**Six-axis arc-welding robot arm: product brief**

**Who and why**
- We build welding robots and sell them through dealers, who set up cells for fabricators of frames, trailers and farm machinery.
- Dealers fit torches of several makes and swap a torch package within a shift. They lack our factory's tools.
- It is a mid-priced industrial machine. Cost matters, but a stoppage costs the user more than a dearer part.

**What it must do**
- Carry 10 kg at the tool flange, with a reach of 2020 mm from the base axis to the wrist centre.
- Carry an 8 kg wire feeder on the arm (four M8 screws, 100 × 60 mm), swung at up to 3 g.
- Speeds, base to flange: 159, 159, 169, 280, 240 and 483°/s.
- Travel: base ±150°, shoulder 155°, elbow 200°, forearm roll ±170°, wrist bend ±115°, flange ±180°.
- Repeat a position within ±0.08 mm.

**Fits and limits**
- Tool face: ISO 9409-1 pattern, six M8 on 80 mm, 50 mm recess, 8 mm pin.
- Stands on a floor or riser. The foot with its connectors stays within 450 × 550 mm.
- Arm no heavier than 370 kg.
- Our separate cabinet supplies 220 V motor drives, 4.5 kW in all, and 24 V.

**Surroundings and safety**
- IP54, 0 to 45 °C, with spatter and grinding dust.
- Works behind a fence, to ISO 10218-1.
- If control fails at full speed, the base, shoulder and elbow must still be halted at the end of travel. Parts may be sacrificed.
- Position is kept when power is off.

**Service**
- The main cable set can be changed in the cell, with the arm on its base.

**Volume and making**
- 300 a year.
- We have machining, sheet metal, welding, coating and assembly. Foundries, forges, moulders, heat treaters, rubber and plastics firms, and drive and cable suppliers are within reach.

The designer's answer:

**Reach, and what it does to the shoulder**

I start with the links, because every torque follows from them. The shoulder stands 190 mm ahead of the base axis and the upper arm is 855 mm long. The forearm axis lies 220 mm above the elbow axis, and the wrist centre is 950 mm along it. Stretched, that gives 190 + 855 + √(220² + 950²) = 2020 mm.

My mass tally is 58 kg for the upper arm, 29 for the elbow with its drives, 19 for the forearm and 7 for the wrist. With the forearm level, the tool's mass at the flange face and the feeder on the elbow, the masses beyond the elbow axis (J3) add up to 29 × 0.12 + 19 × 0.68 + 7 × 1.03 + 10 × 1.16 + 8 × 0.11 = 36.1 kg m. They also lie above that axis, by an estimated 13.6 kg m, so the worst pose has the forearm tipped about 20° down. J3 then holds √(36.1² + 13.6²) × 9.81 ≈ 380 N m. The shoulder (J2) holds the same masses 0.855 m further out, plus the upper arm: (38.6 + 73 × 0.855 + 58 × 0.37) × 9.81 ≈ 1200 N m. J2 is the hard axis.

A parallelogram linkage would let the J3 motor sit at the shoulder. Motor and reducer together weigh 15.3 kg, so it would save up to 15.3 × 0.855 × 9.81 = 128 N m at J2. But such a linkage locks when its bars fall in line, which keeps its travel short of 180°, and the brief wants 200°. The J3 drive therefore rides on the elbow.

**Six drives**

For J1 to J3 I want little lost motion. One arcminute at the shoulder is already 0.5 mm at 1.83 m, and an ordinary planetary gearbox has several. I choose two-stage cycloidal reducers, whose own angular-contact bearings carry the links.

J1 and J2 share size 125, rated at 1225 N m. J2's motor gives 10.5 N m × 145.6 × 0.8 ≈ 1220 N m. J3 takes size 42, good for 412 N m. The ratios 121, 145.6 and 121 put the motors at about 3210, 3860 and 3410 rpm at the required speeds, under their 4500.

The wrist axes need compact, light gears, so they get strain-wave units. With the wrist bent square, J4 and J5 each hold about (10 × 0.214 + 7 × 0.08) × 9.81 = 26 N m, against 76 and 63 rated. J6's 24 N m holds 10 kg at 0.24 m off its axis. J4 runs 50:1 behind a 2:1 belt, J5 80:1 behind a 1:1 belt and J6 50:1 direct. The fastest of these motors turns at 4670 rpm, of 6000 allowed.

The J4 unit is hollow so that the J5 and J6 leads can pass. Its crossed roller bearing carries a little over 200 N m at rest. The controller must keep the moment under 580 N m in motion.

**Torch outside, leads inside**

A hollow wrist would hide the torch cable, but it would tie the dealer to torches that fit the bore. A solid wrist takes any torch on the standard flange. The welding cable hangs from two brackets on the upper arm, and the feeder sits on two faced rails on the elbow.

The flange's M8 holes are blind, with 10 mm of thread, because the J6 reducer's case stands still close behind. Tool screws must enter 8 to 9.5 mm.

At the base I weigh a hollow reducer, with cables up the middle, against a solid one with the motor upright on the axis. The hollow one pushes the motor aside and adds a gear stage. I keep the motor central and lay the harness in a rolling loop round the base column. The loop moves half as far as the turntable, and an acetal tray carries its long upper run.

In the forearm, the wrist leads twist between two clamps about 700 mm apart. In-line plugs at each wrist motor and at the elbow let a loom be changed alone. Conduit and glands are split, so looms go in with their plugs on.

**Iron below, aluminium above**

Base, turntable and upper arm are ductile iron. The upper arm is a hollow box with 14 mm walls. I expect stiffness to decide, not stress, though the stress beside its two end openings is still to be worked out. The same box in aluminium would bend 2.4 times as far (170 against 70 GPa).

Beyond the elbow every kilogram counts at both J2 and J3, so elbow, forearm and wrist body are A356-T6. The forearm tube is Ø120 outside and Ø96 inside, leaving 7 mm under its flutes. Taken as Ø110 all round, it has a section modulus of 55,000 mm³, so even 580 N m gives only 580,000 / 55,000 = 11 MPa, against the 60 MPa or so that sand-cast A356-T6 stands in fatigue.

At 300 a year, sand casting suits these hollow shapes; welding them up would take more hours and distort the bearing seats. It asks for draft, cores that draw, and 2 to 3 mm of stock on machined faces. Most bores that must line up, such as a motor's with its reducer's or the two in the fork, are cut in one set-up.

Most covers, plates and brackets are laser-cut sheet, some rolled or folded; the fork's two side covers are cast. Flanges, output ring and trunnion are turned from C45, because they hold threads or close fits. Motors, reducers, bearings, belts, O-rings, sockets and screws are bought.

**Stopping a runaway arm**

A rigid stop would pass the blow into the castings and reducers, so the stops give way. J2 meets steel cups, Ø25 with a 2 mm wall. A cup yields at 144 mm² × 235 MPa = 34 kN, while peak torque presses with 3060 / 0.127 = 24 kN and the weight of the stretched arm adds 1200 / 0.127 = 9 kN. But over 16 mm thick, S235 is only guaranteed 225 MPa, which gives 32.4 kN against 33.5. The cup therefore misses, and needs a thicker wall or a stronger certified steel. In a run-in it folds up. J3 has smaller cups that yield at 17 kN, against (1030 + 380) / 0.109 = 13 kN from peak torque and weight. J1 has rubber pads on an unhardened Ø25 pin, which bends. All are then renewed.

The foot has four Ø18 holes on a 310 mm square. J2's peak torque plus the offset weight, 3060 + 131 × 9.81 × 0.19 = 3300 N m, pulls hardest when the arm points along the square's diagonal: about 3300 / 0.44 = 7.5 kN on one anchor. In a J2 run-in the cup folds at about 45 kN, which puts 45,000 × 0.127 = 5700 N m in place of the peak torque and some 14 kN on that anchor.

**Building and mending it**

The harness is laid in the base on a trestle. The turntable is built aside with its J1 and J2 drives, hung over the base while the harness is led up, then lowered and screwed from below. As long as hands are under it, props on the trestle carry it, so that a slipping hoist can't crush them. The props come out only for the last lowering, with all hands clear. The upper arm follows, then the elbow with its drives, then the forearm with the wrist already between its cheeks. The wrist loom, the plugs and the remaining covers come last. Dowels clock the links, and pins in reamed holes set each axis's zero.

To renew the main loom, the fitter springs the 1.2 mm drum cover off sideways and releases the turntable's clamp from outside. The turntable stays on. Encoder cells sit behind their own small door.

**Check against the brief**

- Payload and feeder: not shown yet, even at rest with the tool's mass at the flange face, because the small margins at J2 and J3 rest on estimated masses. Before release the links must be weighed and J2's heating worked out for 45 °C; if J2 or J3 then proves overloaded, it needs a larger drive or lighter links. The feeder's four M8 holes are met, at 100 × 60 mm; its 3 g is to be tested. J2 stands at 1200 of 1225 N m, or 98%, and J3 at 380 of 410. Without the feeder J2 is at 91%. This is the tightest point: the controller must ease J2's acceleration when stretched, and each 100 mm of tool overhang costs 10 N m more.
- Reach: met, 2020 mm.
- Speeds: the motors turn fast enough; full speed under load is to be tested.
- Travel: met, with ±167, 175, 230, ±190, ±130 and ±210°. The wrist axes have no hard stops and rely on the controller.
- Repeatability: to be tested.
- Tool face: met for screw circle, recess, pin and rim. The rim is turned to the standard's Ø100, because a tool that centres on it wouldn't fit one of Ø96. The J6 zero gauge is made for the 10.5 mm step between this rim and the wrist ring's Ø121. Swapping a torch package within a shift, without factory tools, is still to be tried.
- Foot: met for the arm itself, 362 mm wide and about 480 long over the socket levers. That leaves 70 mm for the cabinet's plugs, which are to be checked.
- Mass: met. I declare 328 kg; my tally of the links is about 291.
- Power: met for 220 V at the motors and 24 V at their brakes; 4.5 kW to be tested. Raising the stretched arm at full speed takes 1200 × 2.78 / 0.8 = 4.2 kW. That is above the J2 motor's rated 3.3 kW and close to the whole supply, so the controller must keep it brief, with the other large axes lightly loaded.
- IP54, spatter, grinding dust and 0 to 45 °C: to be tested. The drum round the harness is shielded and drained, not sealed, and its outlet under the foot must stay free of grout.
- End stops and ISO 10218-1: to be tested, but J2's and J3's stops miss the brief if the failed control keeps driving, and J1's pin isn't shown to halt the base then. From motion and weight I estimate 975 J in a J2 run-in, which should fold a cup by some 22 mm. J2 must then be mastered again and its lugs inspected for cracks. A drive still at peak torque uses up 24 of the cup's 45 kN, so the cup would have to fold by at least 975 / (45 − 24) = 46 mm, and it is only 37 mm long. J3's cup folds at 19 kN and has 245 J to take up, which needs 245 / (19 − 9.4) = 26 mm, and it is 25 mm long. Before release, the cups and the J1 pin must be sized anew for a drive that still pushes, and the load on castings and anchors worked out again.
- Position kept without power: met. Every motor has a brake, and J2's holds 16 × 145.6 = 2330 N m against 1200. Multi-turn encoders keep count on two cells, changed one at a time.
- Harness change in the cell: met by the layout; time to be tested.
- Cost: not costed.

The model doesn't have the new stops yet: it still has the 37 and 25 mm cups and the J1 pin as first sized.

Two risks remain. The reducers' mounting sizes must be checked against their makers' drawings before patterns are cut. And I expect some shrinkage at the mouth of the forearm's trunnion bore, so the first castings will be cut open there.

design.py (build123d, millimetres) builds the pieces and their assembly, and ends with product, the parts list, where each made piece names the folder of its shop programs. Its other words: bodies: what moves as one, the first standing still; joins: how the copies of a body hold; joints: a tree, each at 0 in the pose drawn; couples: gears, screws, belts and cables; cables: drawn only; order: each copy with the way it comes from, and how far; show: about six seconds of the product at work; stands: false if it is held, hung or bolted down; mounted: what a wall, door or bench holds; yearly: how many are made in a year; spec: the ratings, loads, sizes and flows of such a product; drives: what moves each axis; tools: tool points with their payload; tolerances: datums, sizes and fits that matter, by piece. Part 1 of 5:

FILE: design.py
"""Six-axis arc-welding robot arm: 10 kg payload, 2020 mm to the wrist centre, solid wrist."""
import math
from dataclasses import dataclass, replace
from functools import cache

from build123d import *


# Links. Each link's own frame has x along it, y to the robot's left and its origin on the axis that it turns about.
SHOULDER_X, SHOULDER_Z = 190, 425
ARM_LENGTH, ELBOW_RISE, WRIST_X, FLANGE_X = 855, 220, 950, 214
HEADING, ARM_ANGLE, FOREARM_ANGLE, WRIST_ANGLE = -46, 123.7, 10.3, -66
STOCK, LEAD_IN, CAST_R, EDGE_BREAK = 3, 0.8, 4, 0.4
FIT, EASY_FIT = 0.02, 0.05  # a spigot that centres a gear or a bearing is FIT under its H7 bore, and one that only locates a link EASY_FIT
# The walls, seats and rooms inside the castings are laid out round the bought units
M4_BOSS = 10  # the bosses of the cover screws are slim, so that they freeze with their walls
PITCH = {3: 0.5, 4: 0.7, 5: 0.8, 6: 1, 8: 1.25, 10: 1.5, 12: 1.75}
CLEAR = {3: 3.4, 4: 4.5, 5: 5.5, 6: 6.6, 8: 9, 10: 11}
CORD, O_GROOVE_W, O_GROOVE_DEPTH, FACE_RING = 2, 2.7, 1.5, 65  # O-rings, their grooves, and the ring on each cycloidal output
GASKET, COVER_GASKET, SQUEEZED = 1.5, 1, 0.8  # flat rubber
# Diameter and length of the dowels that clock each link. Half of each stands out, into a hole that is a little wider
RV_DOWEL, RING_DOWEL, WRIST_DOWEL, DOWEL_PLAY = (8, 18), (6, 16), (4, 10), 0.2
# Each axis is mastered at two reamed holes that line up: a pin of 8 for J1 to J3, of 4 for J4, and a gauge with two pins of 4 for J5 and J6
ZERO_PIN, SMALL_ZERO_PIN, ZERO_DEPTH, SMALL_ZERO_DEPTH = 8, 4, 12, 5
CUP_FLOOR, BUFFER_T, BUFFER_STEM = 3, 2, 5  # the stop cups of J2 and J3, and the rubber buffer in the mouth of each
# Grease ports are M10 x 1. In a machined face, a collar plug (collar, its height, thread length) seats on a copper ring.
# In a cast one, a taper plug (length, and what of it stands out) comes tight in the thread
PORT, PORT_PITCH, PORT_SPOT, PORT_RING, COLLAR_PLUG, TAPER_PLUG = 10, 1, 16, (10.2, 13.5, 1), (14, 3, 8), (8, 2.5)
# The in-line plugs: length and height of a mated pair, its fixing ear, and the places on a pad. In the elbow, the wrist loom's two lie beside those of J4
PLUG_L, PLUG_H, PLUG_EAR_X, PLUG_EAR_R, PLUG_EAR_T = 40, 12, -8, 4.5, 3
PLUG_ROWS, ELBOW_PLUG_ROWS = {"power": -21, "encoder": 3}, {"wrist power": -17, "wrist encoder": 15, "power": 43, "encoder": 67}

# Base
FOOT_FRONT, FOOT_REAR, FOOT_HALF, FOOT_TOP, FOOT_CORNER, ANCHOR = 181, -200, 181, 23, 20, 155
BOX_REAR, BOX_HALF, BOX_TOP = -240, 128, 191
DRUM_R, DRUM_T, DRUM_TOP, DRUM_END, DRUM_POST, RIM_TOP = 169, 1.2, 193, 130.5, 127, 58
COLUMN_R, COLUMN_BORE, COLUMN_PLATE, FLOOR_TOP, RELIEF = 106, 156, 20, 50, 5
PANEL_Z, PANEL_W, PANEL_H, PANEL_T, WINDOW_W, WINDOW_H = 107, 232, 146, 5, 196, 110
DOOR, DOOR_T, DOOR_WINDOW, DOOR_SCREWS = (102, 86), 3, (88, 60), (36, 36.5)  # battery door
BULKHEAD_X, BULKHEAD_T, TRUNK_HOLE, TRUNK_HOLE_AT, BASE_EARTH_AT = -164, 12, 56, (-68, 88), (4, 106)  # closes the connector room off from the drained drum
SUMP_D, SUMP_DEPTH, DRAIN_ANGLE = 56, 14, 60
OUTLET_L, OUTLET_W, OUTLET_DEPTH = 60, 20, 4  # a groove under the foot lets the drum's water out below the rear box
# The J1 harness is one bundle, clamped on the base and in the turntable. Between the clamps it rolls in a loop, and a tray carries its upper run
CLIP_ANGLE, TABLE_CLIP_ANGLE, CLIP_R, CLIP_BORE, CLIP_T, CLIP_REACH, BUNDLE_HIGH, POST_T = 245, 222, 133.3, 32, 1.5, 26, 229, 16
CLIP_W, TABLE_CLIP_W, CLINCH_NUT = 12, 15, (8.7, 2, 6.4, 0.9)  # the wider clamp's hole takes the shank of a self-clinching nut
TRAY_R, TRAY_ANGLES, TRAY_T, TRAY_SCREW_R, TRAY_SCREW_ANGLES = (95, 148), (105, 250), 8, 100.5, (115, 157, 198, 240)
# The J1 stop: three rubber pads on an unhardened pin. It stays straight at the drive's peak torque. In a run-in at full speed it bends
# over in the mouth of its socket, which takes up the 800 J of the stretched arm. It is still to be sized anew for a drive that keeps pushing
STOP_X, STOP_TOP, STOP_PIN, STOP_PAD, STOP_PAD_R, STOP_PADS, STOP_BITE, STOP_PLAY = -197, 220, (25, 80), (38, 56, 16), 8, 3, 0.5, 0.5
LOCATORS, LOCATOR_D = [(-90, 165), (-90, -165)], 12  # pin holes under the foot, so that a robot goes back where it stood

# Turntable
TABLE_R, TABLE_BOTTOM, DECK, TABLE_WALL, BAND_H, BAND_T, BAND_DROP, BAND_EDGE = 175, 195, 298, 24, 24, 1, 2, 0.3
J1_SEAT, J1_MOTOR_Z, HUB_R, GEAR_ROOM = 240, 352, 115, 39
SHOULDER_R, J2_SEAT, J2_MOTOR_Y, SHOULDER_LEFT, RECESS_R, RECESS_FLOOR = 120, -68, -4, 8, 110, -16
RIB_Y, RIB_T, LUG_X, LUG_W, PAD_X, PAD_Z, PAD_Y, PAD_SIZE = 84, 14, 204, 24, 57, 252, 180, 36
HOOD_ANGLE, HOOD_FRONT, HOOD_TOP, HOOD_T, HOOD_SKIRT, HOOD_GLAND_R, HOOD_GLAND_Z = 31, -92, 372, 2, 238, 140, 334
HOOD_GAP, FOAM_T, HOOD_NOTCH = 4, 6, (12, 24)  # leads lie in the notch of a gland's hole while the next plug passes
DECK_PAD, HOLDER_W, HOLDER_REACH, HOLDER_CLIP_TURN = (24, -142, 306), 30, 56, 12
GUSSET_FOOT, GUSSET_ANGLE = (158, 248), -52
DECK_SLOT, DECK_SLOT_X, LINER_WALL, LINER_T = (76, 40), -134, 4, 12  # the harness rises through two rubber liners
J1_ZERO_AT, J1_ZERO_Z = (-155, -108), (226, 236)  # an ear over the base's box
# The J2 stops: an ear on the arm's hub meets a cup on the shoulder at J2_STOP, and the arm's back one on the deck at 177 degrees
J2_STOP, J2_STOP_R, J2_STOP_Y, DECK_STOP_AT = -3, 127, -92, (-14, -150, 314)
EAR_ANGLE, EAR_R, EAR_Y, EAR_STEP, EAR_ROOM = 132, 142.5, -79, (113, -97), 4  # the ear steps over the reducer's screw heads, and its cup's screw looks past the deck's edge
J2_ZERO, J2_ZERO_R, J2_ZERO_ANGLE = 90, 126, EAR_ANGLE + 8  # the arm stands upright

# Upper arm: half widths along it, and the bowed outer and inner faces
ARM_HALF = [(0, 96), (155, 85), (310, 74), (510, 68), (700, 73), (ARM_LENGTH, 81)]
ARM_OUTER = [(-100, -188), (335, -242), (945, -152)]
ARM_INNER = [(-100, -116), (50, -116, 300), (190, -133, 800), (290, -138, 800), (540, -133, 800), (680, -120, 800), (800, -100, 300), (945, -93)]
ARM_PARTING, ARM_WALL, ARM_EDGE, ARM_FLOOR, SPIGOT = -140, 14, 9, 14, 4
ARM_OPENINGS = [(10, 90, 79), (848, 73, 64)]
ARM_PADS = [(181, -238, 180), (662, -221, 0)]
# The J3 stops: a boss with two cups, which meet a lug of the elbow flat on, when its middle is J3_STOP_SPREAD degrees from theirs
J3_STOP_R, J3_STOP_SPREAD, J3_LUG_HALF, ARM_STOP_Y, ARM_CUP_Y, ARM_STOP_H, ARM_STOP_DRAFT = 109, 26, 11, -48, -60, 70, 1
ARM_POINTERS = [(135, -134, 0, 0), (757, -112, 50, 153)]  # a cast arrow points at each joint: x, y of its foot, offset and heading
BRACKET_T, BRACKET_FOOT, BRACKET_LAP, BRACKET_BAR, BRACKET_SCREWS, BRACKET_END, BRACKET_PIN = 5, (-13, 23), 10, (38, 120), 16, 53, (42, 0)
SPACER_D, SPACER_H, NUT_H, THIN_NUT_H, EYE_D, EYE_LENGTH, EYE_HEIGHT = 16, 18, 9.2, 4, 24, 42, 25
CONDUIT_CLIPS, CONDUIT_CLIP_REACH = [(86, -158), (792, -136)], 30  # inside the arm

# Elbow
ELBOW_REAR, ELBOW_FRONT, ELBOW_SIDE, ELBOW_BOTTOM, ELBOW_TOP_R, ELBOW_WALL = 22, 214, -78, 95, 92, 7
BARREL_R, GUSSET_HALF, J3_SEAT, J3_PLATE_Y, J3_PLATE_T, J3_PLATE_D, J3_PLATE_PILOT = 94, 44, -46, 45, 14, 172, 130
NECK_R, NECK_END, J4_SEAT, RING_FACE, RING_HUB, FOREARM_PILOT = 90, 290, 234, 302, 140, 112
SIDE_PLATE = [(24, 176, 20), (72, 101, 10), (198, 101, 12), (198, 302, 24), (24, 302, 20)]
SIDE_OPENING = [(48, 184, 14), (88, 122, 10), (168, 122, 14), (168, 280, 14), (48, 280, 14)]
CORNER_CUT, SIDE_T, REAR_T, REAR_BOSS = (48, 40, 77), 4, 3, 26
GLAND_AT, GLAND_SIZE, GLAND_T, GLAND_SCREWS, CONDUIT = (124, 153), 62, 6, 25, 42
# Place and diameter of each lead in the sealing insert of the elbow gland
GLAND_LEADS = {"J3 power": (4, -9, 10), "J3 encoder": (13, -4, 6), "J4 power": (-11, -2, 7), "J4 encoder": (-8, -10, 5),
               "J5 power": (5, 1, 7), "J5 encoder": (-5, 1, 5), "J6 power": (5, 11, 7), "J6 encoder": (-5, 11, 5)}
J4_MOTOR_X, J4_BELT_CENTRES, J4_BELT_ANGLE = 165, 124, -37
TUBE_D, TUBE_BORE, TUBE_REAR, SEAL_D, SEAL_W = 32, 27, 168, 160, 12
J3_UPPER_LUG, J3_ZERO_ANGLE, J3_GREASE_ANGLES, J4_ZERO_R, J4_ZERO_ANGLE = 92, 270, (135, 225), 84.5, 22.5
# The wrist loom twists between two clamps, on a post in the elbow and in the fork's right cheek: their bore and reach, and each lead's place in them
LOOM_CLIP, LOOM_POST_X, LOOM_POST_W, LOOM_POST_T, FORK_CLIP_AT = (15, 15), 120, 18, 8, (828, -55, -42)
LOOM_LEADS = {"J5 power": (3.5, 0), "J5 encoder": (0, 4.9), "J6 power": (-3.5, 0), "J6 encoder": (0, -4.9)}
FEEDER_AT, FEEDER_SCREWS, FEEDER_Z = (110, -20), (50, 30), 317  # two faced rails with four M8 for a wire feeder of 8 kg

# Forearm and wrist
FOREARM_FLANGE, FLANGE_BACK_R, FLANGE_WASHER, FOREARM_BORE, FLUTE_R, FLUTE_DEPTH, FLUTE_END = 14, 68, 1.6, 96, 22, 5, 760
# x, right side, left side, half height, fullness of the section
FOREARM_ROWS = [*((x, -60, 60, 60, 2) for x in range(310, 620, 50)), (660, -62, 65, 61, 2.2), (710, -67, 77, 64, 3), (760, -70, 85, 66, 4.6), (810, -70, 85, 67, 5)]
CHEEK_REAR, CHEEK_R, CHEEK_REAR_HALF, CHEEK_CORNER, CHEEK_WALL, CHEEK_DRAFT = -230, 76, 68, 45, 7, 52  # a draft of 1 in 52
CHEEK_RIGHT, CHEEK_LEFT, CHEEK_FLOOR, FORK_GAP, FORK_ROOT = -72, 88, 53, 44, 822
COVER_H, COVER_LIP, COVER_BEVEL, COVER_WALL, COVER_SCREW_X, COVER_SCREW_INSET = 22, 7, 19, 4, (0, -88, -175), 7
J5_OUTPUT_Y, J5_MOTOR_Y, J5_BELT_CENTRES, TRUNNION_SEAT, TRUNNION_PILOT = 32, 69, 175, -56, 60
GROMMET_T, GROMMET_BITE = 16, 1.6
J5_TRAVEL, RELIEF_ROOM = 130, 3  # the fork is relieved for the wrist's neck
WRIST_R, WRIST_HALF, WRIST_NECK_R, WRIST_END, WRIST_FLAT_END, WRIST_ROOM, WRIST_BLEND = 75, 42, 58, 140, 107, 33, 14
WRIST_FACED, WRIST_FACE_D, WRIST_ROOM_R, WRIST_DATUM, CLAMP_RING = 41.5, 96, 64, 20, (26, 49, 2)
WRIST_RECESS_Y, WRIST_SHELF = 35.5, (50, 28)  # the J5 reducer's bearing reaches into the wrist, whose wall is thicker there
HATCH_ANGLES, HATCH_HALF, HATCH_R, HATCH_T, HATCH_LAND, HATCH_GAP, HATCH_FOAM, HATCH_SEAT = (72, 236), 26, 72.6, 2, 7, 1.2, 3, 70.6
WRIST_RING_D, WRIST_RING_T, WRIST_RING_PILOT, TOOL_D, TOOL_T = 121, 14, 88, 100, 15
BEARING_BORE, BEARING_D, BEARING_W = 50, 65, 7  # 6810
# Screw circle, recess and pin hole of the tool face to ISO 9409-1-80-6-M8
TOOL_CIRCLE, TOOL_RECESS, TOOL_RECESS_DEPTH, TOOL_PIN, TOOL_PIN_DEPTH = 80, 50, 6, 8, 10
# The tool screws' holes are blind, because the J6 reducer's case stands still close behind them. A tool's screws go 8 to 9.5 into the flange
TOOL_SCREW, TOOL_THREAD_DEPTH = 8, 10
# The J6 grease room is filled through the tool flange and vented at the wrist ring. O-rings close it at flange, reducer and motor
J6_WAY, TOOL_O_RING, WRIST_O_RING, J6_MOTOR_O_RING, VENT_RING, SUNK = 12, 20, 80, 55, (5.2, 9, 1), 4
J6_ZERO_ANGLE = 60

# Belt drives, HTD 5M
BELT_PITCH, BELT_W, BELT_T, SMALL_TEETH, LARGE_TEETH = 5, 9, 1.7, 20, 40
GROOVE_R, GROOVE_DEPTH, GROOVE_FLARE, GROOVE_TIP_R = 1.6, 2.16, 6, 0.48  # the H5M groove of ISO 13050
J4_KEY, J4_KEY_PROUD, J4_COLLAR = 6, 1.6, 50  # a low key to DIN 6885-3 on the hollow shaft, and the collar that the pulley stops on
PULLEY_HUB, PULLEY_FACE, PULLEY_D, LARGE_PULLEY_D, SHAFT_SHOULDER, WASHER_T = 12, 12.6, 36, 68, 6, 2
INPUT_FLANGE, INPUT_JOURNAL = 1.5, 10  # the J5 input pulley has no hub, and its shaft has a second bearing in the reducer's output
PLATE_T, PLATE_EARS, PLATE_EAR_Y, PLATE_SLIDE = 5, (39, 58), 42, 4
PLATE_WASHER = (5.3, 10, 1)  # bridges a slot of the motor plate under each screw's head

# Encoder battery board
BOARD_W, BOARD_H, BOARD_T, BOARD_AT, BOARD_SCREWS, BOARD_CORNER, BOARD_PLUG, STANDOFF = 84, 56, 1.6, (59, 0), (38, 24), 2, -31, 10
CELL_X, CELL_Y, CELL_SCREWS = -17, 10, ((2.75, 6), (49.25, -6))  # two AA holders
SOCKETS, SOCKET_CUTOUT, SOCKET_SCREWS = [(-44, -31), (-44, 31)], (82, 35), (51.5, 16)  # 16B rectangular housings, levers outward
EARTH_AT, LUG_T, LUG_WASHER = (22.5, 0), 1, 1  # the door gasket covers the plate's earth hole


@dataclass(frozen=True)
class Motor:
    """An AC servo motor with brake and encoder. Its face is z = 0, its shaft points to +z and its leads leave toward +x."""
    frame: float
    top_rpm: float
    length: float
    socket: float
    cap: float
    pilot: float
    circle: float
    screw: float
    flange: float
    shaft: float
    shaft_length: float
    key: float
    grams: float
    rating: str


@dataclass(frozen=True)
class Cycloid:
    """A two-stage cycloidal reducer. Its output face is z = 0, and the motor lies toward +z."""
    d: float
    circle: float
    screw: float
    pilot: float
    output: float
    seat: float
    length: float
    bolts: tuple
    dowel: tuple
    grams: float
    rating: str


@dataclass(frozen=True)
class Wave:
    """A strain wave unit. Its output face is z = 0, and the motor lies toward -z."""
    d: float
    circle: float
    count: int
    body: float
    output: float
    seat: float
    flange: float
    pilot: float
    pilot_length: float
    bolt_circle: float
    bolts: int
    bolt: float
    dowel: tuple
    shaft: float
    grams: float
    rating: str


@dataclass(frozen=True)
class Cup:
    """A stop of mild steel, screwed down through its floor. It bears the arm's weight and the drive's peak torque; in a run-in it folds up, and is then renewed."""
    d: float
    wall: float
    length: float
    screw: tuple

    @property
    def bore(self):
        return self.d - 2 * self.wall

    @property
    def height(self):
        return self.length + BUFFER_T


@dataclass(frozen=True)
class Connector:
    """An in-line socket and its plug. The kinds differ in the shape, size and number of their noses, so that no plug enters another kind's socket."""
    name: str
    width: float
    nose: float
    noses: tuple
    is_round: bool
    rating: str

    @property
    def ear(self):
        return PLUG_EAR_X, self.width / 2 + PLUG_EAR_R


# The J2 cup yields at 34 kN and folds at about 45 kN over 22 mm, for a run-in of 975 J; that of J3 at 17 and 19 kN over 13 mm, for 245 J.
# If the drive still pushes at its peak, they would have to fold by 46 and 26 mm, which is more than their length: both are still to be sized anew
J2_CUP, J3_CUP = Cup(25, 2, 37, (6, 12)), Cup(20, 1.25, 25, (5, 10))
CONNECTORS = {
    "power": Connector("Lead", 14, 10, (0,), False, "6 poles 250 V 10 A"),
    "encoder": Connector("Encoder lead", 14, 9.6, (0,), True, "screened, 8 poles 50 V 2 A"),
    "wrist power": Connector("Wrist power", 22, 8.2, (-4.8, 4.8), False, "12 poles 250 V 10 A"),
    "wrist encoder": Connector("Wrist encoder", 22, 8.6, (-4.8, 4.8), True, "screened, 16 poles 50 V 2 A"),
}
MOTOR_130 = dict(frame=130, top_rpm=4500, cap=38, pilot=110, circle=145, screw=8, flange=14, shaft=22, shaft_length=57, key=6)
MOTOR_60 = dict(frame=60, top_rpm=6000, cap=18, pilot=50, circle=70, screw=5, flange=7, shaft=14, shaft_length=30, key=5)
MOTORS = {
    "J1": Motor(**MOTOR_130, length=165, socket=129, grams=11500, rating="2.5 kW 8 N m 3000 rpm, 24 V brake 12 N m"),
    "J2": Motor(**MOTOR_130, length=196, socket=148, grams=14500, rating="3.3 kW 10.5 N m 3000 rpm, 24 V brake 16 N m"),
    "J3": Motor(**MOTOR_130, length=136, socket=112, grams=8500, rating="1.5 kW 4.8 N m 3000 rpm, 24 V brake 8 N m"),
    "J4": Motor(**MOTOR_60, length=102, socket=71, grams=1700, rating="400 W 1.27 N m 3000 rpm, 24 V brake 1.5 N m"),
    "J5": Motor(**MOTOR_60, length=102, socket=71, grams=1700, rating="400 W 1.27 N m 3000 rpm, 24 V brake 1.5 N m"),
    "J6": Motor(**MOTOR_60, length=80, socket=53, grams=1200, rating="200 W 0.64 N m 3000 rpm, 24 V brake 1.5 N m"),
}
SMALL_MOTOR, LARGE_MOTOR, CYCLOID_RATIOS, CYCLOID_FLANGE = MOTORS["J4"], MOTORS["J1"], {"J1": 121, "J2": 145.6, "J3": 121}, 16
# The large motors' own screws: circle, count and first angle of the tie, brake and encoder cap screws, and the square of those on the power socket
TIE_SCREWS, BRAKE_SCREWS, CAP_SCREWS, CAP_LUG_T, MOTOR_SOCKET_SCREWS = (132, 4, 30), (102, 3, 80), (94, 4, 60), 5, 16
LARGE_RV = Cycloid(221, 204, 10, 186, 160, 44, 80, ((65, -16), (65, 0), (65, 16), (45, -20), (45, 20)), (62, 180), 13900, "size 125, 1225 N m")
SMALL_RV = Cycloid(178, 162, 6, 150, 126, 42, 68, ((50, -2), (50, 20), (50, 42)), (52, 40), 6800, "size 42, 412 N m")
WAVES = {
    "J4": Wave(142, 132, 12, 120, 110, 30, 12, 118, 20, 90, 12, 6, (45, 15), 45, 4100, "size 32 ratio 50, hollow shaft"),
    "J5": Wave(110, 100, 8, 90, 60, 37, 8, 70, 8, 38, 8, 6, (25, 22.5), 14, 2000, "size 25 ratio 80, input shaft on two bearings"),
    "J6": Wave(110, 100, 8, 90, 60, 37, 8, 56, 3, 40, 8, 5, (25, 22.5), 14, 1500, "size 25 ratio 50"),
}
WAVE_SCREW, HOLLOW, POWER_PLUG = 5, 36, 24
J1_OUTPUT, J2_OUTPUT, J3_OUTPUT = J1_SEAT - LARGE_RV.seat, J2_SEAT - LARGE_RV.seat, J3_SEAT - SMALL_RV.seat
J4_OUTPUT, J5_SEAT, J6_OUTPUT = J4_SEAT + WAVES["J4"].seat + WAVES["J4"].flange, J5_OUTPUT_Y + WAVES["J5"].seat, FLANGE_X - TOOL_T
J3_MOTOR_Y, J6_MOTOR_X, J4_PULLEY_X = J3_PLATE_Y + J3_PLATE_T, WRIST_END - STOCK, J4_MOTOR_X + SHAFT_SHOULDER + PULLEY_HUB


def polar(r, angle):
    return r * math.cos(math.radians(angle)), r * math.sin(math.radians(angle))


def on_x(x, way=1, y=0, z=0):
    return Plane((x, y, z), x_dir=(0, 1, 0), z_dir=(way, 0, 0))


def on_y(y, way=-1, x=0, z=0):
    return Plane((x, y, z), x_dir=(1, 0, 0), z_dir=(0, way, 0))


def on_z(z, way=1, x=0, y=0):
    return Plane((x, y, z), x_dir=(1, 0, 0), z_dir=(0, 0, way))


def spots(face, points):
    return [face.location * Pos(x, y) for x, y in points]


def ring(face, circle, count, start=0):
    return spots(face, [polar(circle / 2, start + 360 * k / count) for k in range(count)])


def corners(x, y):
    return [(x, y), (-x, y), (-x, -y), (x, -y)]


def radial(r, angle, z):
    return Rot(0, 0, angle) * Pos(r, 0, z) * Rot(0, 90, 0)


def bolt_groups(face, unit, hand=1):
    """The three groups of output screws of a cycloidal reducer; hand is -1 on a face that looks the other way."""
    return spots(face, [polar(r, hand * (angle + turn)) for turn in (0, 120, 240) for r, angle in unit.bolts])


def turned(profile, face=Plane.XY):
    """A solid of revolution about the face's normal, from (radius, height) or (radius, height, corner radius) points."""
    return Solid.revolve(Plane.XZ * rounded(profile), 360, Axis.Z).moved(face.location)


def rod(face, d, z0, z1):
    return Solid.make_cylinder(d / 2, z1 - z0, face.offset(z0))


def rounded(points):
    """A closed outline through (x, y) or (x, y, corner radius) points."""
    face = Face(Wire.make_polygon([p[:2] for p in points]))
    for p in points:
        if len(p) > 2:
            face = face.fillet_2d(p[2], [face.vertices().sort_by_distance((*p[:2], 0))[0]])
    return face if face.normal_at().Z > 0 else -face


def panel(x0, x1, y0, y1, r):
    return rounded([(x0, y0, r), (x1, y0, r), (x1, y1, r), (x0, y1, r)])


@dataclass(frozen=True)
class Seat:
    """A round machined face or bore. It rises from its floor; cored is the opening that the blank has there."""
    floor: Plane
    d: float
    deep: float
    cored: float = 0
    lead: float = 0

    def solids(self):
        r = self.d / 2
        mouth = [(r, self.deep - self.lead), (r + self.lead, self.deep)] if self.lead else [(r, self.deep)]
        return [turned([(0, 0), (r, 0), *mouth, (0, self.deep)], self.floor)]


@dataclass(frozen=True)
class Holes:
    """Holes that run down from their places. A blind thread is drilled three pitches deeper, and a dowel's seat 2; sink is a counterbore above the place."""
    places: list
    d: float
    depth: float
    kind: str = "through"  # through, reamed or tapped; with a floor: drilled, dowel (reamed), pin (reamed to its floor) or blind (tapped)
    sink: tuple = ()
    fine: float = 0

    @property
    def pitch(self):
        return self.fine or PITCH[self.d]

    @property
    def drill(self):
        return round(self.d - self.pitch + 0.01, 1) if self.kind in ("tapped", "blind") else self.d - 0.2 * (self.kind in ("reamed", "dowel", "pin"))

    @property
    def drilled(self):
        return self.depth + (3 * self.pitch if self.kind == "blind" else 2 * (self.kind == "dowel"))

    def solids(self):
        top = [(self.d / 2, 0), (self.sink[0] / 2, 0), (self.sink[0] / 2, self.sink[1]), (0, self.sink[1])] if self.sink else [(self.d / 2, 1), (0, 1)]
        tip = [(self.drill / 2, -self.drilled), (self.drill / 2, -self.depth)] if self.drilled > self.depth else []
        hole = turned([(0, -self.drilled), *tip, (self.d / 2, -self.depth), *top])
        return [hole.moved(place) for place in self.places]

    def heads(self, grip=0):
        return [place * Pos(0, 0, grip) for place in self.places]

    def threads(self):
        return [{"male": False, "d": self.d, "pitch": self.pitch, "from": list(p.position), "to": list((p * Pos(0, 0, -self.depth)).position)} for p in self.places]


@dataclass(frozen=True)
class Groove:
    """The groove of an O-ring in a face. The ring lies against its outer wall, and is squeezed by a quarter."""
    face: Plane
    d: float = FACE_RING + 2 * CORD

    def solids(self):
        r = self.d / 2
        return [turned([(r - O_GROOVE_W, -O_GROOVE_DEPTH), (r, -O_GROOVE_DEPTH), (r, 1), (r - O_GROOVE_W, 1)], self.face)]


def machine(*features):
    """Cuts seats and holes from the piece that is being built."""
    for feature in features:
        add(feature.solids(), mode=Mode.SUBTRACT)


FLIP = Rot(180, 0, 0)


def dowel_spot(face, unit):
    """Where a reducer has its dowel, when its output face lies on this one."""
    return face.location * Pos(*polar(*unit.dowel))


def dowel_seat(size, *places):
    return Holes(list(places), size[0], size[1] / 2, "dowel")


def dowel_hole(size, place):
    return Holes([place], size[0] + DOWEL_PLAY, size[1] / 2 + 1, "drilled")


def ports(places, depth, kind="tapped", spot=0):
    """Grease ports; spot is the depth of a spot face above them."""
    return Holes(places, PORT, depth, kind, (PORT_SPOT, spot) if spot else (), PORT_PITCH)


def cup_holes(cup, *places):
    d, length = cup.screw
    return Holes(list(places), d, length - CUP_FLOOR + 2, "blind")


def plug_holes(pad, rows=PLUG_ROWS):
    return Holes([pad.location * Pos(0, y) * Pos(*CONNECTORS[kind].ear) for kind, y in rows.items()], 4, 7, "blind")


def plug_pad(pad, rows=PLUG_ROWS):
    """The outline of the cast pad under a row of in-line plugs."""
    return pad * panel(-PLUG_L / 2, PLUG_L / 2, min(rows.values()) - 9, max(rows.values()) + 19, CAST_R)


def loom_clip_hole(clip, depth, kind):
    return Holes([clip * Pos(LOOM_CLIP[1], 0)], 5, depth, kind)


# ---------------------------------------------------------------- Base
PANEL_FACE = on_x(BOX_REAR, -1, z=PANEL_Z)
PANEL_SCREWS = [(x, y) for x in (-107, 0, 107) for y in (-64, 64)]
BASE_COLUMN_TOP = Seat(on_z(J1_OUTPUT + SPIGOT), 2 * COLUMN_R + 8, STOCK + 1, 0)
BASE_SPIGOT = Seat(on_z(J1_OUTPUT), LARGE_RV.output, SPIGOT, 0, LEAD_IN)
BASE_BOLTS = Holes(bolt_groups(on_z(J1_OUTPUT - COLUMN_PLATE, -1), LARGE_RV, -1), CLEAR[10], COLUMN_PLATE, sink=(17, 10))
BASE_SUMP, BASE_GROOVE = Seat(on_z(J1_OUTPUT - SUMP_DEPTH), SUMP_D, SUMP_DEPTH), Groove(BASE_SPIGOT.floor)
BASE_PLUG = ports([radial(COLUMN_R + 1, DRAIN_ANGLE, J1_OUTPUT - 9)], 10, "blind")  # the J1 grease leaves behind the drum cover
BASE_DRAIN_WAY = Holes(BASE_PLUG.places, BASE_PLUG.drill, COLUMN_R + 3 - SUMP_D / 2)
BASE_ANCHORS = Holes(spots(on_z(FOOT_TOP - 2), corners(ANCHOR, ANCHOR)), 18, FOOT_TOP - 2, sink=(32, 3))
BASE_DRAINS = Holes(ring(on_z(FLOOR_TOP), 256, 4, 45), 8, FLOOR_TOP)
DRUM_SCREWS = [(0, 39), (90, 39), (-90, 39), *((side * DRUM_POST, z) for side in (1, -1) for z in (62, 172))]
BASE_DRUM_HOLES = Holes([radial(DRUM_R, angle, z) for angle, z in DRUM_SCREWS], 5, 10, "blind")
BASE_PANEL_HOLES = Holes(spots(PANEL_FACE, PANEL_SCREWS), 5, 10, "blind")
STOP_FLOOR = on_z(STOP_TOP - STOP_PADS * STOP_PAD[2], x=STOP_X)
BASE_STOP_SOCKET = Holes([STOP_FLOOR.location], STOP_PIN[0], STOP_PIN[1] - STOP_PADS * STOP_PAD[2], "dowel")
BASE_DOWEL = dowel_seat(RV_DOWEL, dowel_spot(BASE_SPIGOT.floor, LARGE_RV))
BASE_ZERO = Holes(spots(on_z(BOX_TOP), [J1_ZERO_AT]), ZERO_PIN, ZERO_DEPTH, "dowel")
BASE_LOCATORS = Holes(spots(on_z(0, -1), LOCATORS), LOCATOR_D, 12, "dowel")
TRAY_SCREWS = [polar(TRAY_SCREW_R, angle) for angle in TRAY_SCREW_ANGLES]
BASE_TRAY_HOLES = Holes(spots(BASE_COLUMN_TOP.floor, TRAY_SCREWS), 4, 10, "blind")
CLIP_AT = Rot(0, 0, CLIP_ANGLE) * Pos(CLIP_R, 0, RIM_TOP)
BASE_CLIP_HOLE = Holes([CLIP_AT * Pos(CLIP_REACH, 0)], 5, 10, "blind")
BASE_EARTH_HOLE = Holes([on_x(BULKHEAD_X, -1, *BASE_EARTH_AT).location], 5, 7, "blind")
TRUNK_FACE = on_x(BULKHEAD_X - 2, 1, *TRUNK_HOLE_AT)


@cache
def base_body():
    """The base as cast, solid: foot, column, drum rim with two posts, and rear box."""
    with BuildPart() as part:
        extrude(on_z(FOOT_TOP) * panel(BOX_REAR + 2, -80, -BOX_HALF, BOX_HALF, 10), amount=BOX_TOP - FOOT_TOP, taper=1)
        fillet(part.edges().group_by(Axis.Z)[-1], 4)
        with BuildSketch():
            Circle(DRUM_R - 1)
            with Locations((BULKHEAD_X + BULKHEAD_T, 0)):
                Rectangle(50, 2 * DRUM_R, align=(Align.MAX, Align.CENTER), mode=Mode.SUBTRACT)
        extrude(amount=BOX_TOP + 1, mode=Mode.SUBTRACT)
        extrude(on_z(FOOT_TOP) * panel(FOOT_REAR, FOOT_FRONT, -FOOT_HALF, FOOT_HALF, FOOT_CORNER), amount=-FOOT_TOP - STOCK, taper=1.5)
        top = J1_OUTPUT + SPIGOT + STOCK
        add(turned([(0, 10), (DRUM_R, 10), (DRUM_R, RIM_TOP), (DRUM_R - 16, RIM_TOP), (DRUM_R - 22, FLOOR_TOP, CAST_R), (COLUMN_R + 10, FLOOR_TOP, 8), (COLUMN_R, top), (0, top)]))
        for start in (DRUM_POST - 6, -DRUM_POST - 12):
            post = Plane.XZ.rotated((0, 0, start)) * rounded([(DRUM_R - POST_T, FLOOR_TOP - 4), (DRUM_R, FLOOR_TOP - 4), (DRUM_R, BOX_TOP), (DRUM_R - POST_T, BOX_TOP)])
            revolve(post, Axis.Z, 18)
        extrude(PANEL_FACE.offset(STOCK) * panel(-PANEL_W / 2, PANEL_W / 2, -PANEL_H / 2, PANEL_H / 2, 8), amount=-10 - STOCK)
    return part.part


@cache
def base_rooms():
    """The hollow of the column with the foot's relief, and the connector room with its window, its harness hole and the boss of the stop pin."""
    r, top = COLUMN_BORE / 2, J1_OUTPUT - COLUMN_PLATE - 2
    column = turned([(0, -10), (150, -10), (148, RELIEF, CAST_R), (r + 2, RELIEF, 8), (r, top, CAST_R), (0, top)])
    with BuildPart() as box:
        with BuildSketch(PANEL_FACE.offset(10)):
            RectangleRounded(WINDOW_W, WINDOW_H, 10)
        extrude(amount=BOX_REAR - 10 - BULKHEAD_X)
        fillet(box.faces().sort_by(Axis.X)[-1].edges(), 2)
        extrude(on_x(BULKHEAD_X + 2, -1, z=STOP_TOP - STOP_PIN[1]) * panel(-24, 24, -40, 15, 14), amount=BULKHEAD_X - STOP_X + 26, taper=2, mode=Mode.SUBTRACT)
        add(rod(TRUNK_FACE, TRUNK_HOLE, -5, 44))
    return [column, box.part]


def stop_outline(play=0):
    length, width, _ = STOP_PAD
    return panel(-length / 2 - play, length / 2 + play, -width / 2 - play, width / 2 + play, STOP_PAD_R + play)


def make_base():
    with BuildPart() as part:
        add(base_body())
        add(base_rooms(), mode=Mode.SUBTRACT)
        split(bisect_by=Plane.XY)
        split(bisect_by=PANEL_FACE, keep=Keep.BOTTOM)
        with BuildSketch(on_z(0, x=FOOT_REAR)):
            Rectangle(OUTLET_L, OUTLET_W, align=(Align.MIN, Align.CENTER))
        extrude(amount=OUTLET_DEPTH, mode=Mode.SUBTRACT)
        extrude(STOP_FLOOR * stop_outline(STOP_PLAY), amount=BOX_TOP, mode=Mode.SUBTRACT)
        machine(BASE_COLUMN_TOP, BASE_SPIGOT, BASE_SUMP, BASE_GROOVE, BASE_BOLTS, BASE_PLUG, BASE_DRAIN_WAY, BASE_ANCHORS, BASE_DRAINS, BASE_DRUM_HOLES, BASE_PANEL_HOLES,
                BASE_STOP_SOCKET, BASE_CLIP_HOLE, BASE_EARTH_HOLE, BASE_DOWEL, BASE_ZERO, BASE_LOCATORS, BASE_TRAY_HOLES)
    return part.part


def rolled(r, t, z0, z1, start, end, holes=(), d=0):
    """A strip rolled about z, with holes at (angle, height)."""
    with BuildPart() as part:
        revolve(Plane.XZ.rotated((0, 0, start)) * rounded([(r, z0), (r + t, z0), (r + t, z1), (r, z1)]), Axis.Z, end - start)
        if holes:
            machine(Holes([radial(r + t, angle, z) for angle, z in holes], d, t + 1))
    return part.part


def plate(outline, t, *holes):
    with BuildPart() as part:
        extrude(outline, amount=t)
        machine(*holes)
    return part.part


def pierced(points, d, t, kind="through"):
    return Holes(spots(on_z(t), points), d, t, kind)


DRUM_STRIP = (DRUM_R + 0.1, DRUM_T, FOOT_TOP + 1, DRUM_TOP, -DRUM_END, DRUM_END, DRUM_SCREWS, 7)


def make_drum_cover():
    """Thin enough to be sprung off the drum, with the robot standing, to reach the harness."""
    return rolled(*DRUM_STRIP)


SOCKET_SPOTS = [(x + dx, y + dy) for x, y in SOCKETS for dx, dy in corners(*SOCKET_SCREWS)]
PANEL_SOCKET_HOLES, PANEL_EARTH_HOLE = pierced(SOCKET_SPOTS, 4, PANEL_T, "tapped"), pierced([EARTH_AT], 5, PANEL_T, "tapped")
DOOR_SPOT = Pos(*BOARD_AT) * Rot(0, 0, -90)
PANEL_DOOR_HOLES = Holes([DOOR_SPOT * Pos(x, y, PANEL_T) for x, y in corners(*DOOR_SCREWS)], 4, PANEL_T, "tapped")


def make_connector_plate():
    with BuildPart() as part:
        with BuildSketch():
            RectangleRounded(PANEL_W, PANEL_H, 8)
            with Locations(*SOCKETS):
                RectangleRounded(*SOCKET_CUTOUT, 4, mode=Mode.SUBTRACT)
            with Locations(DOOR_SPOT):
                RectangleRounded(*DOOR_WINDOW, 3, mode=Mode.SUBTRACT)
        extrude(amount=PANEL_T)
        machine(pierced(PANEL_SCREWS, CLEAR[6], PANEL_T), PANEL_SOCKET_HOLES, PANEL_DOOR_HOLES, PANEL_EARTH_HOLE)
    return part.part


def make_connector_gasket():
    with BuildPart() as part:
        with BuildSketch():
            RectangleRounded(PANEL_W, PANEL_H, 8)
            RectangleRounded(WINDOW_W, WINDOW_H, 10, mode=Mode.SUBTRACT)
        extrude(amount=GASKET)
        machine(pierced(PANEL_SCREWS, CLEAR[5], 2))
    return part.part


def socket_outline():
    x, y = SOCKET_SCREWS
    return panel(-x - 5, x + 5, -y - 5, y + 5, 4)


def make_socket_gasket():
    w, h = SOCKET_CUTOUT
    return plate(socket_outline() - panel(-w / 2, w / 2, -h / 2, h / 2, 4), COVER_GASKET, pierced(corners(*SOCKET_SCREWS), CLEAR[4], COVER_GASKET))


def door_outline():
    return panel(-DOOR[0] / 2, DOOR[0] / 2, -DOOR[1] / 2, DOOR[1] / 2, 6)


def make_battery_door():
    """Carries the battery board out with it, so that a cell is changed without opening the connector plate."""
    return plate(door_outline(), DOOR_T, pierced(corners(*DOOR_SCREWS), CLEAR[4], DOOR_T), pierced(corners(*BOARD_SCREWS), CLEAR[3], DOOR_T))


def make_door_gasket():
    w, h = DOOR_WINDOW
    return plate(door_outline() - panel(-w / 2, w / 2, -h / 2, h / 2, 3), GASKET, pierced(corners(*DOOR_SCREWS), CLEAR[4], GASKET))


def make_battery_board():
    holders = pierced([(CELL_X + x, side * CELL_Y + y) for side in (1, -1) for x, y in CELL_SCREWS], 2.65, BOARD_T)
    return plate(panel(-BOARD_W / 2, BOARD_W / 2, -BOARD_H / 2, BOARD_H / 2, BOARD_CORNER), BOARD_T, pierced(corners(*BOARD_SCREWS), 3.2, BOARD_T), holders)


STOP_PAD_HOLE, TRAY_HOLES = pierced([(0, 0)], STOP_PIN[0] - STOP_BITE, STOP_PAD[2]), pierced(TRAY_SCREWS, CLEAR[4], TRAY_T)


def make_stop_pad():
    """The lower two lie in the mouth of the pin's socket; the third is glued on them."""
    return plate(stop_outline(), STOP_PAD[2], STOP_PAD_HOLE)


def make_harness_tray():
    """Carries the upper run of the harness where that is long; the loop never rolls into its sector."""
    (inner, outer), (start, end) = TRAY_R, TRAY_ANGLES
    with BuildPart() as part:
        with BuildSketch() as tray:
            Circle(outer)
            Circle(inner, mode=Mode.SUBTRACT)
            Polygon((0, 0), *(polar(3 * outer, angle) for angle in (start, (start + end) / 2, end)), align=None, mode=Mode.INTERSECT)
            fillet(tray.vertices().filter_by(lambda v: Vector(v).length > inner + 1), 20)
        extrude(amount=TRAY_T)
        machine(TRAY_HOLES)
    return part.part


# ---------------------------------------------------------------- Turntable
def at_shoulder(y, way=-1):
    return on_y(y, way, SHOULDER_X, SHOULDER_Z)


J1_FACE = Seat(on_z(J1_SEAT, -1), 2 * HUB_R + 6, STOCK + 1, LARGE_RV.pilot - 10)
J1_BORE = Seat(on_z(J1_SEAT + 28, -1), LARGE_RV.pilot, 28, LARGE_RV.pilot - 2 * STOCK, LEAD_IN)
J1_CASE_HOLES = Holes(ring(on_z(J1_SEAT, -1), LARGE_RV.circle, 16), LARGE_RV.screw, 22, "blind")
J1_MOTOR_BORE = Seat(on_z(J1_MOTOR_Z - 16), LARGE_MOTOR.pilot, 16, LARGE_MOTOR.pilot - 2 * STOCK, LEAD_IN)
J1_MOTOR_HOLES = Holes(ring(on_z(J1_MOTOR_Z), LARGE_MOTOR.circle, 4, 45), 8, 18, "blind")
J2_FACE = Seat(at_shoulder(J2_SEAT), LARGE_RV.d + 5, STOCK + 1, LARGE_RV.pilot - 10)

J2_BORE = Seat(at_shoulder(J2_SEAT + 28), LARGE_RV.pilot, 28, LARGE_RV.pilot - 2 * STOCK, LEAD_IN)
J2_CASE_HOLES = Holes(ring(at_shoulder(J2_SEAT), LARGE_RV.circle, 16), LARGE_RV.screw, 22, "blind")
J2_MOTOR_FACE = Seat(at_shoulder(J2_MOTOR_Y, 1), 186, STOCK + 1, LARGE_MOTOR.pilot - 10)
J2_MOTOR_BORE = Seat(at_shoulder(J2_SEAT + GEAR_ROOM - 1, 1), LARGE_MOTOR.pilot, J2_MOTOR_Y - J2_SEAT - GEAR_ROOM + 1, LARGE_MOTOR.pilot - 2 * STOCK, LEAD_IN)
J2_MOTOR_HOLES = Holes(ring(at_shoulder(J2_MOTOR_Y, 1), LARGE_MOTOR.circle, 4, 45), 8, 14, "blind")
MOTOR_PAD, MOTOR_PAD_CORNER = 65.5, 20
HOOD_SCREWS = [(180 + side * (HOOD_ANGLE - 4), z) for side in (1, -1) for z in (250, 278)]
TABLE_HOOD_HOLES = Holes([radial(TABLE_R, angle, z) for angle, z in HOOD_SCREWS], 4, 10, "blind")
TABLE_PAD_HOLES = Holes([on_y(side * PAD_Y, side, x, PAD_Z).location for side in (1, -1) for x in (PAD_X, -PAD_X)], 10, 16, "blind")
RIB_BOSSES = [(88, 452), (88, 316)]
TABLE_RIB_HOLES = Holes([on_y(RIB_Y + 10, 1, x, z).location for x, z in RIB_BOSSES], 6, 12, "blind")
DECK_BRACKET = Pos(*DECK_PAD)
TABLE_BRACKET_HOLES = Holes([DECK_BRACKET * Pos(0, y) for y in (-BRACKET_SCREWS, BRACKET_SCREWS)], 5, 9, "blind")
TABLE_CLAMP_HOLES = Holes(spots(on_z(DECK), [polar(137, a) for a in (62, 125, -42, -135)]), 8, TABLE_WALL + 2, "tapped")  # hold the casting on the mill, and are plugged
J2_GREASE = ports(spots(at_shoulder(J2_MOTOR_Y, 1), [(0, -78)]), J2_MOTOR_Y - J2_SEAT - GEAR_ROOM + 1)
J1_GREASE = ports(spots(on_z(DECK), [(-30, -76)]), DECK - J1_SEAT - GEAR_ROOM + 1, spot=18)
TABLE_CLIP_AT = Rot(0, 0, TABLE_CLIP_ANGLE) * Pos(CLIP_R + CLIP_BORE / 2 + CLIP_T, 0, BUNDLE_HIGH) * Rot(0, -90, 0)
TABLE_CLIP_HOLE = Holes([radial(TABLE_R, TABLE_CLIP_ANGLE, BUNDLE_HIGH + CLIP_REACH)], CLEAR[5], TABLE_WALL + 0.5)
J2_STOP_TURN = Rot(0, 0, EAR_ANGLE + J2_STOP)
TABLE_CUP_HOLES = cup_holes(J2_CUP, at_shoulder(J2_STOP_Y).location * J2_STOP_TURN * Pos(J2_STOP_R, -J2_CUP.height) * Rot(-90, 0, 0), Pos(*DECK_STOP_AT))
TABLE_J1_ZERO = Holes([on_z(J1_ZERO_Z[0], -1, *J1_ZERO_AT).location], ZERO_PIN, J1_ZERO_Z[1] - J1_ZERO_Z[0] + 1, "reamed")
TABLE_J2_ZERO = Holes(spots(at_shoulder(J2_SEAT - STOCK), [polar(J2_ZERO_R, J2_ZERO_ANGLE + J2_ZERO)]), ZERO_PIN, ZERO_DEPTH, "dowel")


@cache
def turntable_body():
    """The turntable as cast, solid: disc, motor boss, shoulder housing on its gusset, side rib, stops, zero ear and pads."""
    bottom, right = TABLE_BOTTOM - STOCK, J2_SEAT - STOCK
    with BuildPart() as recess:
        with BuildSketch(at_shoulder(RECESS_FLOOR)) as outline:
            Circle(RECESS_R)
            add(rounded([(-RECESS_R + 16, -40), (-RECESS_R + 16, DECK + 6 - SHOULDER_Z), (-40, DECK + 6 - SHOULDER_Z), (-40, -40)]))
            with Locations((0, RECESS_R)):
                Rectangle(20, 30, mode=Mode.SUBTRACT)
            fillet(outline.vertices().filter_by(lambda v: abs(v.Y) > 1), CAST_R + 1)
        extrude(amount=-120)
        fillet(recess.faces().sort_by(Axis.Y)[0].edges(), CAST_R)
    with BuildPart() as shoulder:
        with BuildSketch(at_shoulder(right)):
            Circle(SHOULDER_R)
            foot, toe = DECK - 10 - SHOULDER_Z, (GUSSET_FOOT[0] - SHOULDER_X, GUSSET_FOOT[1] - SHOULDER_Z)
            add(rounded([(-122, foot), (toe[0] - 6, foot), (toe[0] - 6, toe[1]), toe, polar(SHOULDER_R - 0.5, GUSSET_ANGLE), (0, 0), polar(SHOULDER_R - 0.5, 150), (-122, 20)]))
        extrude(amount=right - RIB_Y)
        flare = [(330, SHOULDER_LEFT), (165, SHOULDER_LEFT, 70), (104, RIB_Y, 20), (60, RIB_Y), (60, 120), (330, 120)]
        extrude(on_z(J1_SEAT) * rounded(flare), amount=340, mode=Mode.SUBTRACT)
        add(recess.part, mode=Mode.SUBTRACT)
        with BuildSketch(at_shoulder(RECESS_FLOOR - 2)):
            RectangleRounded(2 * MOTOR_PAD, 2 * MOTOR_PAD, MOTOR_PAD_CORNER)
            with Locations((0, 81)):
                Rectangle(20, 36)
        extrude(amount=RECESS_FLOOR - 2 - J2_MOTOR_Y - STOCK)
        with BuildSketch(at_shoulder(J2_STOP_Y - J2_CUP.d / 2)):
            seat, tip = -J2_CUP.height, J2_STOP_R + J2_CUP.d / 2 + 2
            add(J2_STOP_TURN * rounded([(80, seat), (tip, seat, 2), (tip - 4, seat - 22, 14), (102, seat - 44, 8), (70, seat - 24)]))
            Circle(J2_FACE.d / 2 + 1, mode=Mode.SUBTRACT)
        extrude(amount=J2_STOP_Y - J2_CUP.d / 2 - RECESS_FLOOR)
    with BuildPart() as part:
        revolve(Plane.XZ * rounded([(0, bottom), (TABLE_R, bottom), (TABLE_R, DECK, 12), (86, DECK, 8), (64, DECK + 24), (0, DECK + 24)]), Axis.Z)
        extrude(on_z(DECK) * panel(-MOTOR_PAD, MOTOR_PAD, -MOTOR_PAD, MOTOR_PAD, MOTOR_PAD_CORNER), amount=J1_MOTOR_Z + STOCK - DECK)
        extrude(on_z(DECK) * panel(MOTOR_PAD - 5, MOTOR_PAD + 5, MOTOR_PAD_CORNER - MOTOR_PAD, MOTOR_PAD - MOTOR_PAD_CORNER, 1), amount=J1_MOTOR_Z - 2 - DECK)
        land = rounded([(TABLE_R - 16, DECK - 14), (TABLE_R - 0.4, DECK - 14), (TABLE_R - 0.4, DECK), (TABLE_R - 16, DECK)])  # for the seal of the cable box
        revolve(Plane.XZ.rotated((0, 0, 178 - HOOD_ANGLE)) * land, Axis.Z, 2 * HOOD_ANGLE + 4)
        add(rod(at_shoulder(EAR_Y + EAR_ROOM), 2 * (EAR_R + EAR_ROOM), 0, 60), mode=Mode.SUBTRACT)  # the arm's ear passes the deck's edge
        add(shoulder.part)
        with BuildSketch(on_y(RIB_Y)):
            add(rounded([(78, DECK - 5), (78, 470), (70, 480), (2, 392, 20), (-60, 392, 40), (-86, 345, 20), (-86, DECK - 5)]))
            add(rounded([(64, 322, 8), (64, 442, 9), (18, 374, 20), (-42, 374, 14), (-42, 322, 8)]), mode=Mode.SUBTRACT)
        extrude(amount=RIB_T)
        for x, z in RIB_BOSSES:
            add(rod(on_y(RIB_Y, 1, x, z), 16, -8, 10))
        lug = [(TABLE_R - 10, bottom + 4), (LUG_X, bottom + 4, 5), (LUG_X, 245, 8), (TABLE_R - 10, 280)]
        extrude(Plane.XZ * rounded(lug), amount=LUG_W / 2, both=True, taper=2)
        for place in TABLE_PAD_HOLES.places:
            extrude(place * Pos(0, 0, -30) * panel(-PAD_SIZE / 2 - 1, PAD_SIZE / 2 + 1, -PAD_SIZE / 2 - 1, PAD_SIZE / 2 + 1, 8), amount=30, taper=2)
        extrude(DECK_BRACKET * panel(-18, 24, -25, 30, 4), amount=DECK - DECK_PAD[2] - 8)
        r, down = J2_CUP.d / 2, DECK - 12 - DECK_STOP_AT[2]
        add(turned([(0, 0), (r + 2, 0), (r + 4, down), (0, down)], Plane(Pos(*DECK_STOP_AT))))
        (x, y), (z0, z1) = J1_ZERO_AT, J1_ZERO_Z
        ear = [(x - 12, -45), (x - 10, y - 10, 9), (x + 10, y - 10, 6), (x + 28, y + 4), (x + 12, -70)]
        extrude(on_z(z0) * rounded(ear), amount=z1 - z0)
    return part.part


@cache
def turntable_rooms():
    """The channel under the deck with the harness opening, the J1 gear room, and the J2 gear room."""
    r, inner, top = LARGE_RV.pilot / 2 - STOCK, TABLE_R - TABLE_WALL, DECK - TABLE_WALL
    neck, roof = LARGE_MOTOR.pilot / 2 - STOCK, J1_SEAT + GEAR_ROOM
    with BuildPart() as under:
        revolve(Plane.XZ * rounded([(0, 180), (inner, 180), (inner, top, 8), (HUB_R + 2, top, 8), (HUB_R, J1_SEAT - STOCK), (r, J1_SEAT - STOCK), (r, roof, 3), (neck + 5, roof + 2, 6),
                                    (neck + 5, J1_MOTOR_Z - 17), (neck, J1_MOTOR_Z - 14), (neck, J1_MOTOR_Z + 12), (0, J1_MOTOR_Z + 12)]), Axis.Z)
        with BuildSketch(on_z(top - 12, x=DECK_SLOT_X)):
            SlotOverall(*DECK_SLOT, rotation=90)
        extrude(amount=TABLE_WALL + 20)
    return [under.part, turned([(0, 15), (r, 15), (r, -GEAR_ROOM, 3), (neck, -GEAR_ROOM), (neck, -80), (0, -80)], at_shoulder(J2_SEAT))]


def make_turntable():
    with BuildPart() as part:
        add(turntable_body())
        add(turntable_rooms(), mode=Mode.SUBTRACT)
        split(bisect_by=on_z(TABLE_BOTTOM))
        extrude(on_z(J1_MOTOR_Z) * panel(-MOTOR_PAD - 1, MOTOR_PAD + 1, -MOTOR_PAD - 1, MOTOR_PAD + 1, MOTOR_PAD_CORNER), amount=STOCK + 1, mode=Mode.SUBTRACT)
        machine(J1_FACE, J1_BORE, J1_CASE_HOLES, J1_MOTOR_BORE, J1_MOTOR_HOLES, J2_FACE, J2_BORE, J2_CASE_HOLES, J2_MOTOR_FACE, J2_MOTOR_BORE, J2_MOTOR_HOLES,
                TABLE_HOOD_HOLES, TABLE_PAD_HOLES, TABLE_RIB_HOLES, TABLE_BRACKET_HOLES, TABLE_CLAMP_HOLES, J2_GREASE, J1_GREASE,
                TABLE_CLIP_HOLE, TABLE_CUP_HOLES, TABLE_J1_ZERO, TABLE_J2_ZERO)
    return part.part


def make_stop_cup(cup):
    hole, bore, r = CLEAR[cup.screw[0]] / 2, cup.bore / 2, cup.d / 2
    return revolved([(hole, 0), (r, 0), (r, cup.length), (bore, cup.length), (bore, CUP_FLOOR), (hole, CUP_FLOOR)])


def make_deck_liner():
    """Keeps the harness off the cored edges of the deck's slot."""
    length, width = DECK_SLOT
    with BuildPart() as part:
        with BuildSketch():
            SlotOverall(length + GROMMET_BITE, width + GROMMET_BITE, rotation=90)
            SlotOverall(length - 2 * LINER_WALL, width - 2 * LINER_WALL, rotation=90, mode=Mode.SUBTRACT)
        extrude(amount=LINER_T)
    return part.part


BAND_STRIP = (TABLE_R + 0.05, BAND_T, TABLE_BOTTOM - BAND_DROP, TABLE_BOTTOM - BAND_DROP + BAND_H, 5, 355)
HOOD_STRIP = (TABLE_R + 0.05, HOOD_T, HOOD_SKIRT, HOOD_TOP, 180 - HOOD_ANGLE - 1, 180 + HOOD_ANGLE + 1, HOOD_SCREWS, CLEAR[4] + 0.5)


def make_rim_band():
    """The trim strip that laps the gap between turntable and drum, and sheds water off it. Its outer edges are brushed off."""
    with BuildPart() as part:
        add(rolled(*BAND_STRIP))
        chamfer(part.faces().sort_by(SortBy.AREA)[-1].edges(), BAND_EDGE)
    return part.part


def make_cable_box_wall():
    return rolled(*HOOD_STRIP)


def hood_side(side):
    """The outer face of a side of the cable box: x runs outward along it, z is its normal."""
    angle = 180 - side * HOOD_ANGLE
    return Plane((0, 0, HOOD_GLAND_Z), x_dir=(*polar(1, angle), 0), z_dir=(*polar(1, angle - side * 90), 0))


HOOD_BEND, HOOD_SIDE_START, HOOD_FRONT_HALF, HOOD_GLAND_D = 2 * HOOD_T, 110, 52.5, 40
# Diameter of each pair of trunks, its place in a box gland, and how far outward and upward the first of the pair lies in the bundle
TRUNKS, GROMMET_SPREAD = {"power": (16, 6.5, (0, 8)), "signal": (10, -7.5, (10.7, 0))}, 1.4


def hood_top(inset=HOOD_BEND, r=TABLE_R):
    """The cable box from above: by default, the flat of its top between the three bends."""
    with BuildSketch() as top:
        Circle(r)
        tip = inset / math.sin(math.radians(HOOD_ANGLE))
        with Locations((-tip, 0)):
            Polygon((0, 0), polar(250, 180 - HOOD_ANGLE), polar(250, 180 + HOOD_ANGLE), align=None, mode=Mode.INTERSECT)
        with Locations((HOOD_FRONT - inset, 0)):
            Rectangle(200, 400, align=(Align.MIN, Align.CENTER), mode=Mode.SUBTRACT)
    return top.sketch


def make_cable_box_seal():
    """A self-adhesive foam strip between the deck and the hood's three edges."""
    return plate(hood_top(-2) - hood_top(8, TABLE_R + 5), FOAM_T)


def gland_hole():
    """The hole of a box gland, with its notch toward -y; the gland's flange covers both."""
    width, reach = HOOD_NOTCH
    with BuildSketch() as hole:
        Circle(HOOD_GLAND_D / 2 + 0.25)
        with Locations((0, -reach / 2)):
            Rectangle(width, reach)
        fillet(hole.vertices().filter_by(lambda v: v.Y < -1), 1.5)
    return hole.sketch


def make_cable_box_hood():
    """Its two front corners are welded shut along with the wall."""
    height = HOOD_TOP - DECK - HOOD_GAP
    flange = rounded([(0, -height), (0, 0, HOOD_BEND), (-HOOD_BEND - 0.01, 0), (-HOOD_BEND - 0.01, -HOOD_T), (-HOOD_T, -HOOD_T, HOOD_T), (-HOOD_T, -height)])
    with BuildPart() as part:
        extrude(on_z(HOOD_TOP) * hood_top(), amount=-HOOD_T)
        extrude(on_y(0, x=HOOD_FRONT, z=HOOD_TOP) * flange, amount=HOOD_FRONT_HALF, both=True)
        for side in (1, -1):
            face = hood_side(side)
            start = face.origin + face.x_dir * HOOD_SIDE_START + Vector(0, 0, HOOD_TOP - HOOD_GLAND_Z)
            section = Plane(start, x_dir=face.z_dir, z_dir=face.z_dir.cross(Vector(0, 0, 1)))
            extrude(section * flange, amount=TABLE_R - 0.1 - HOOD_SIDE_START, dir=face.x_dir)
            extrude(face.location * Pos(HOOD_GLAND_R, 0, 1) * Rot(0, 0, 180 * (side < 0)) * gland_hole(), amount=HOOD_T + 2, dir=-face.z_dir, mode=Mode.SUBTRACT)
    return part.part


# ---------------------------------------------------------------- Upper arm
ARM_FACES = [Seat(on_y(J2_OUTPUT + SPIGOT, 1), LARGE_RV.output + 20, STOCK + 1, 56), Seat(on_y(J3_OUTPUT + SPIGOT, 1, ARM_LENGTH), SMALL_RV.output + 22, STOCK + 1, 56)]
ARM_SPIGOTS = [Seat(on_y(J2_OUTPUT, 1), LARGE_RV.output, SPIGOT, 56, LEAD_IN), Seat(on_y(J3_OUTPUT, 1, ARM_LENGTH), SMALL_RV.output, SPIGOT, 56, LEAD_IN)]
ARM_GROOVES = [Groove(seat.floor) for seat in ARM_SPIGOTS]
ARM_CLIPS = [on_y(y, x=x).location * Rot(0, 0, 90) for x, y in CONDUIT_CLIPS]
ARM_CLIP_HOLES = Holes([place * Pos(CONDUIT_CLIP_REACH, 0) for place in ARM_CLIPS], 5, 10, "blind")
ARM_J2_BOLTS = Holes(bolt_groups(on_y(J2_OUTPUT - ARM_FLOOR), LARGE_RV), CLEAR[10], ARM_FLOOR, sink=(17, 16))
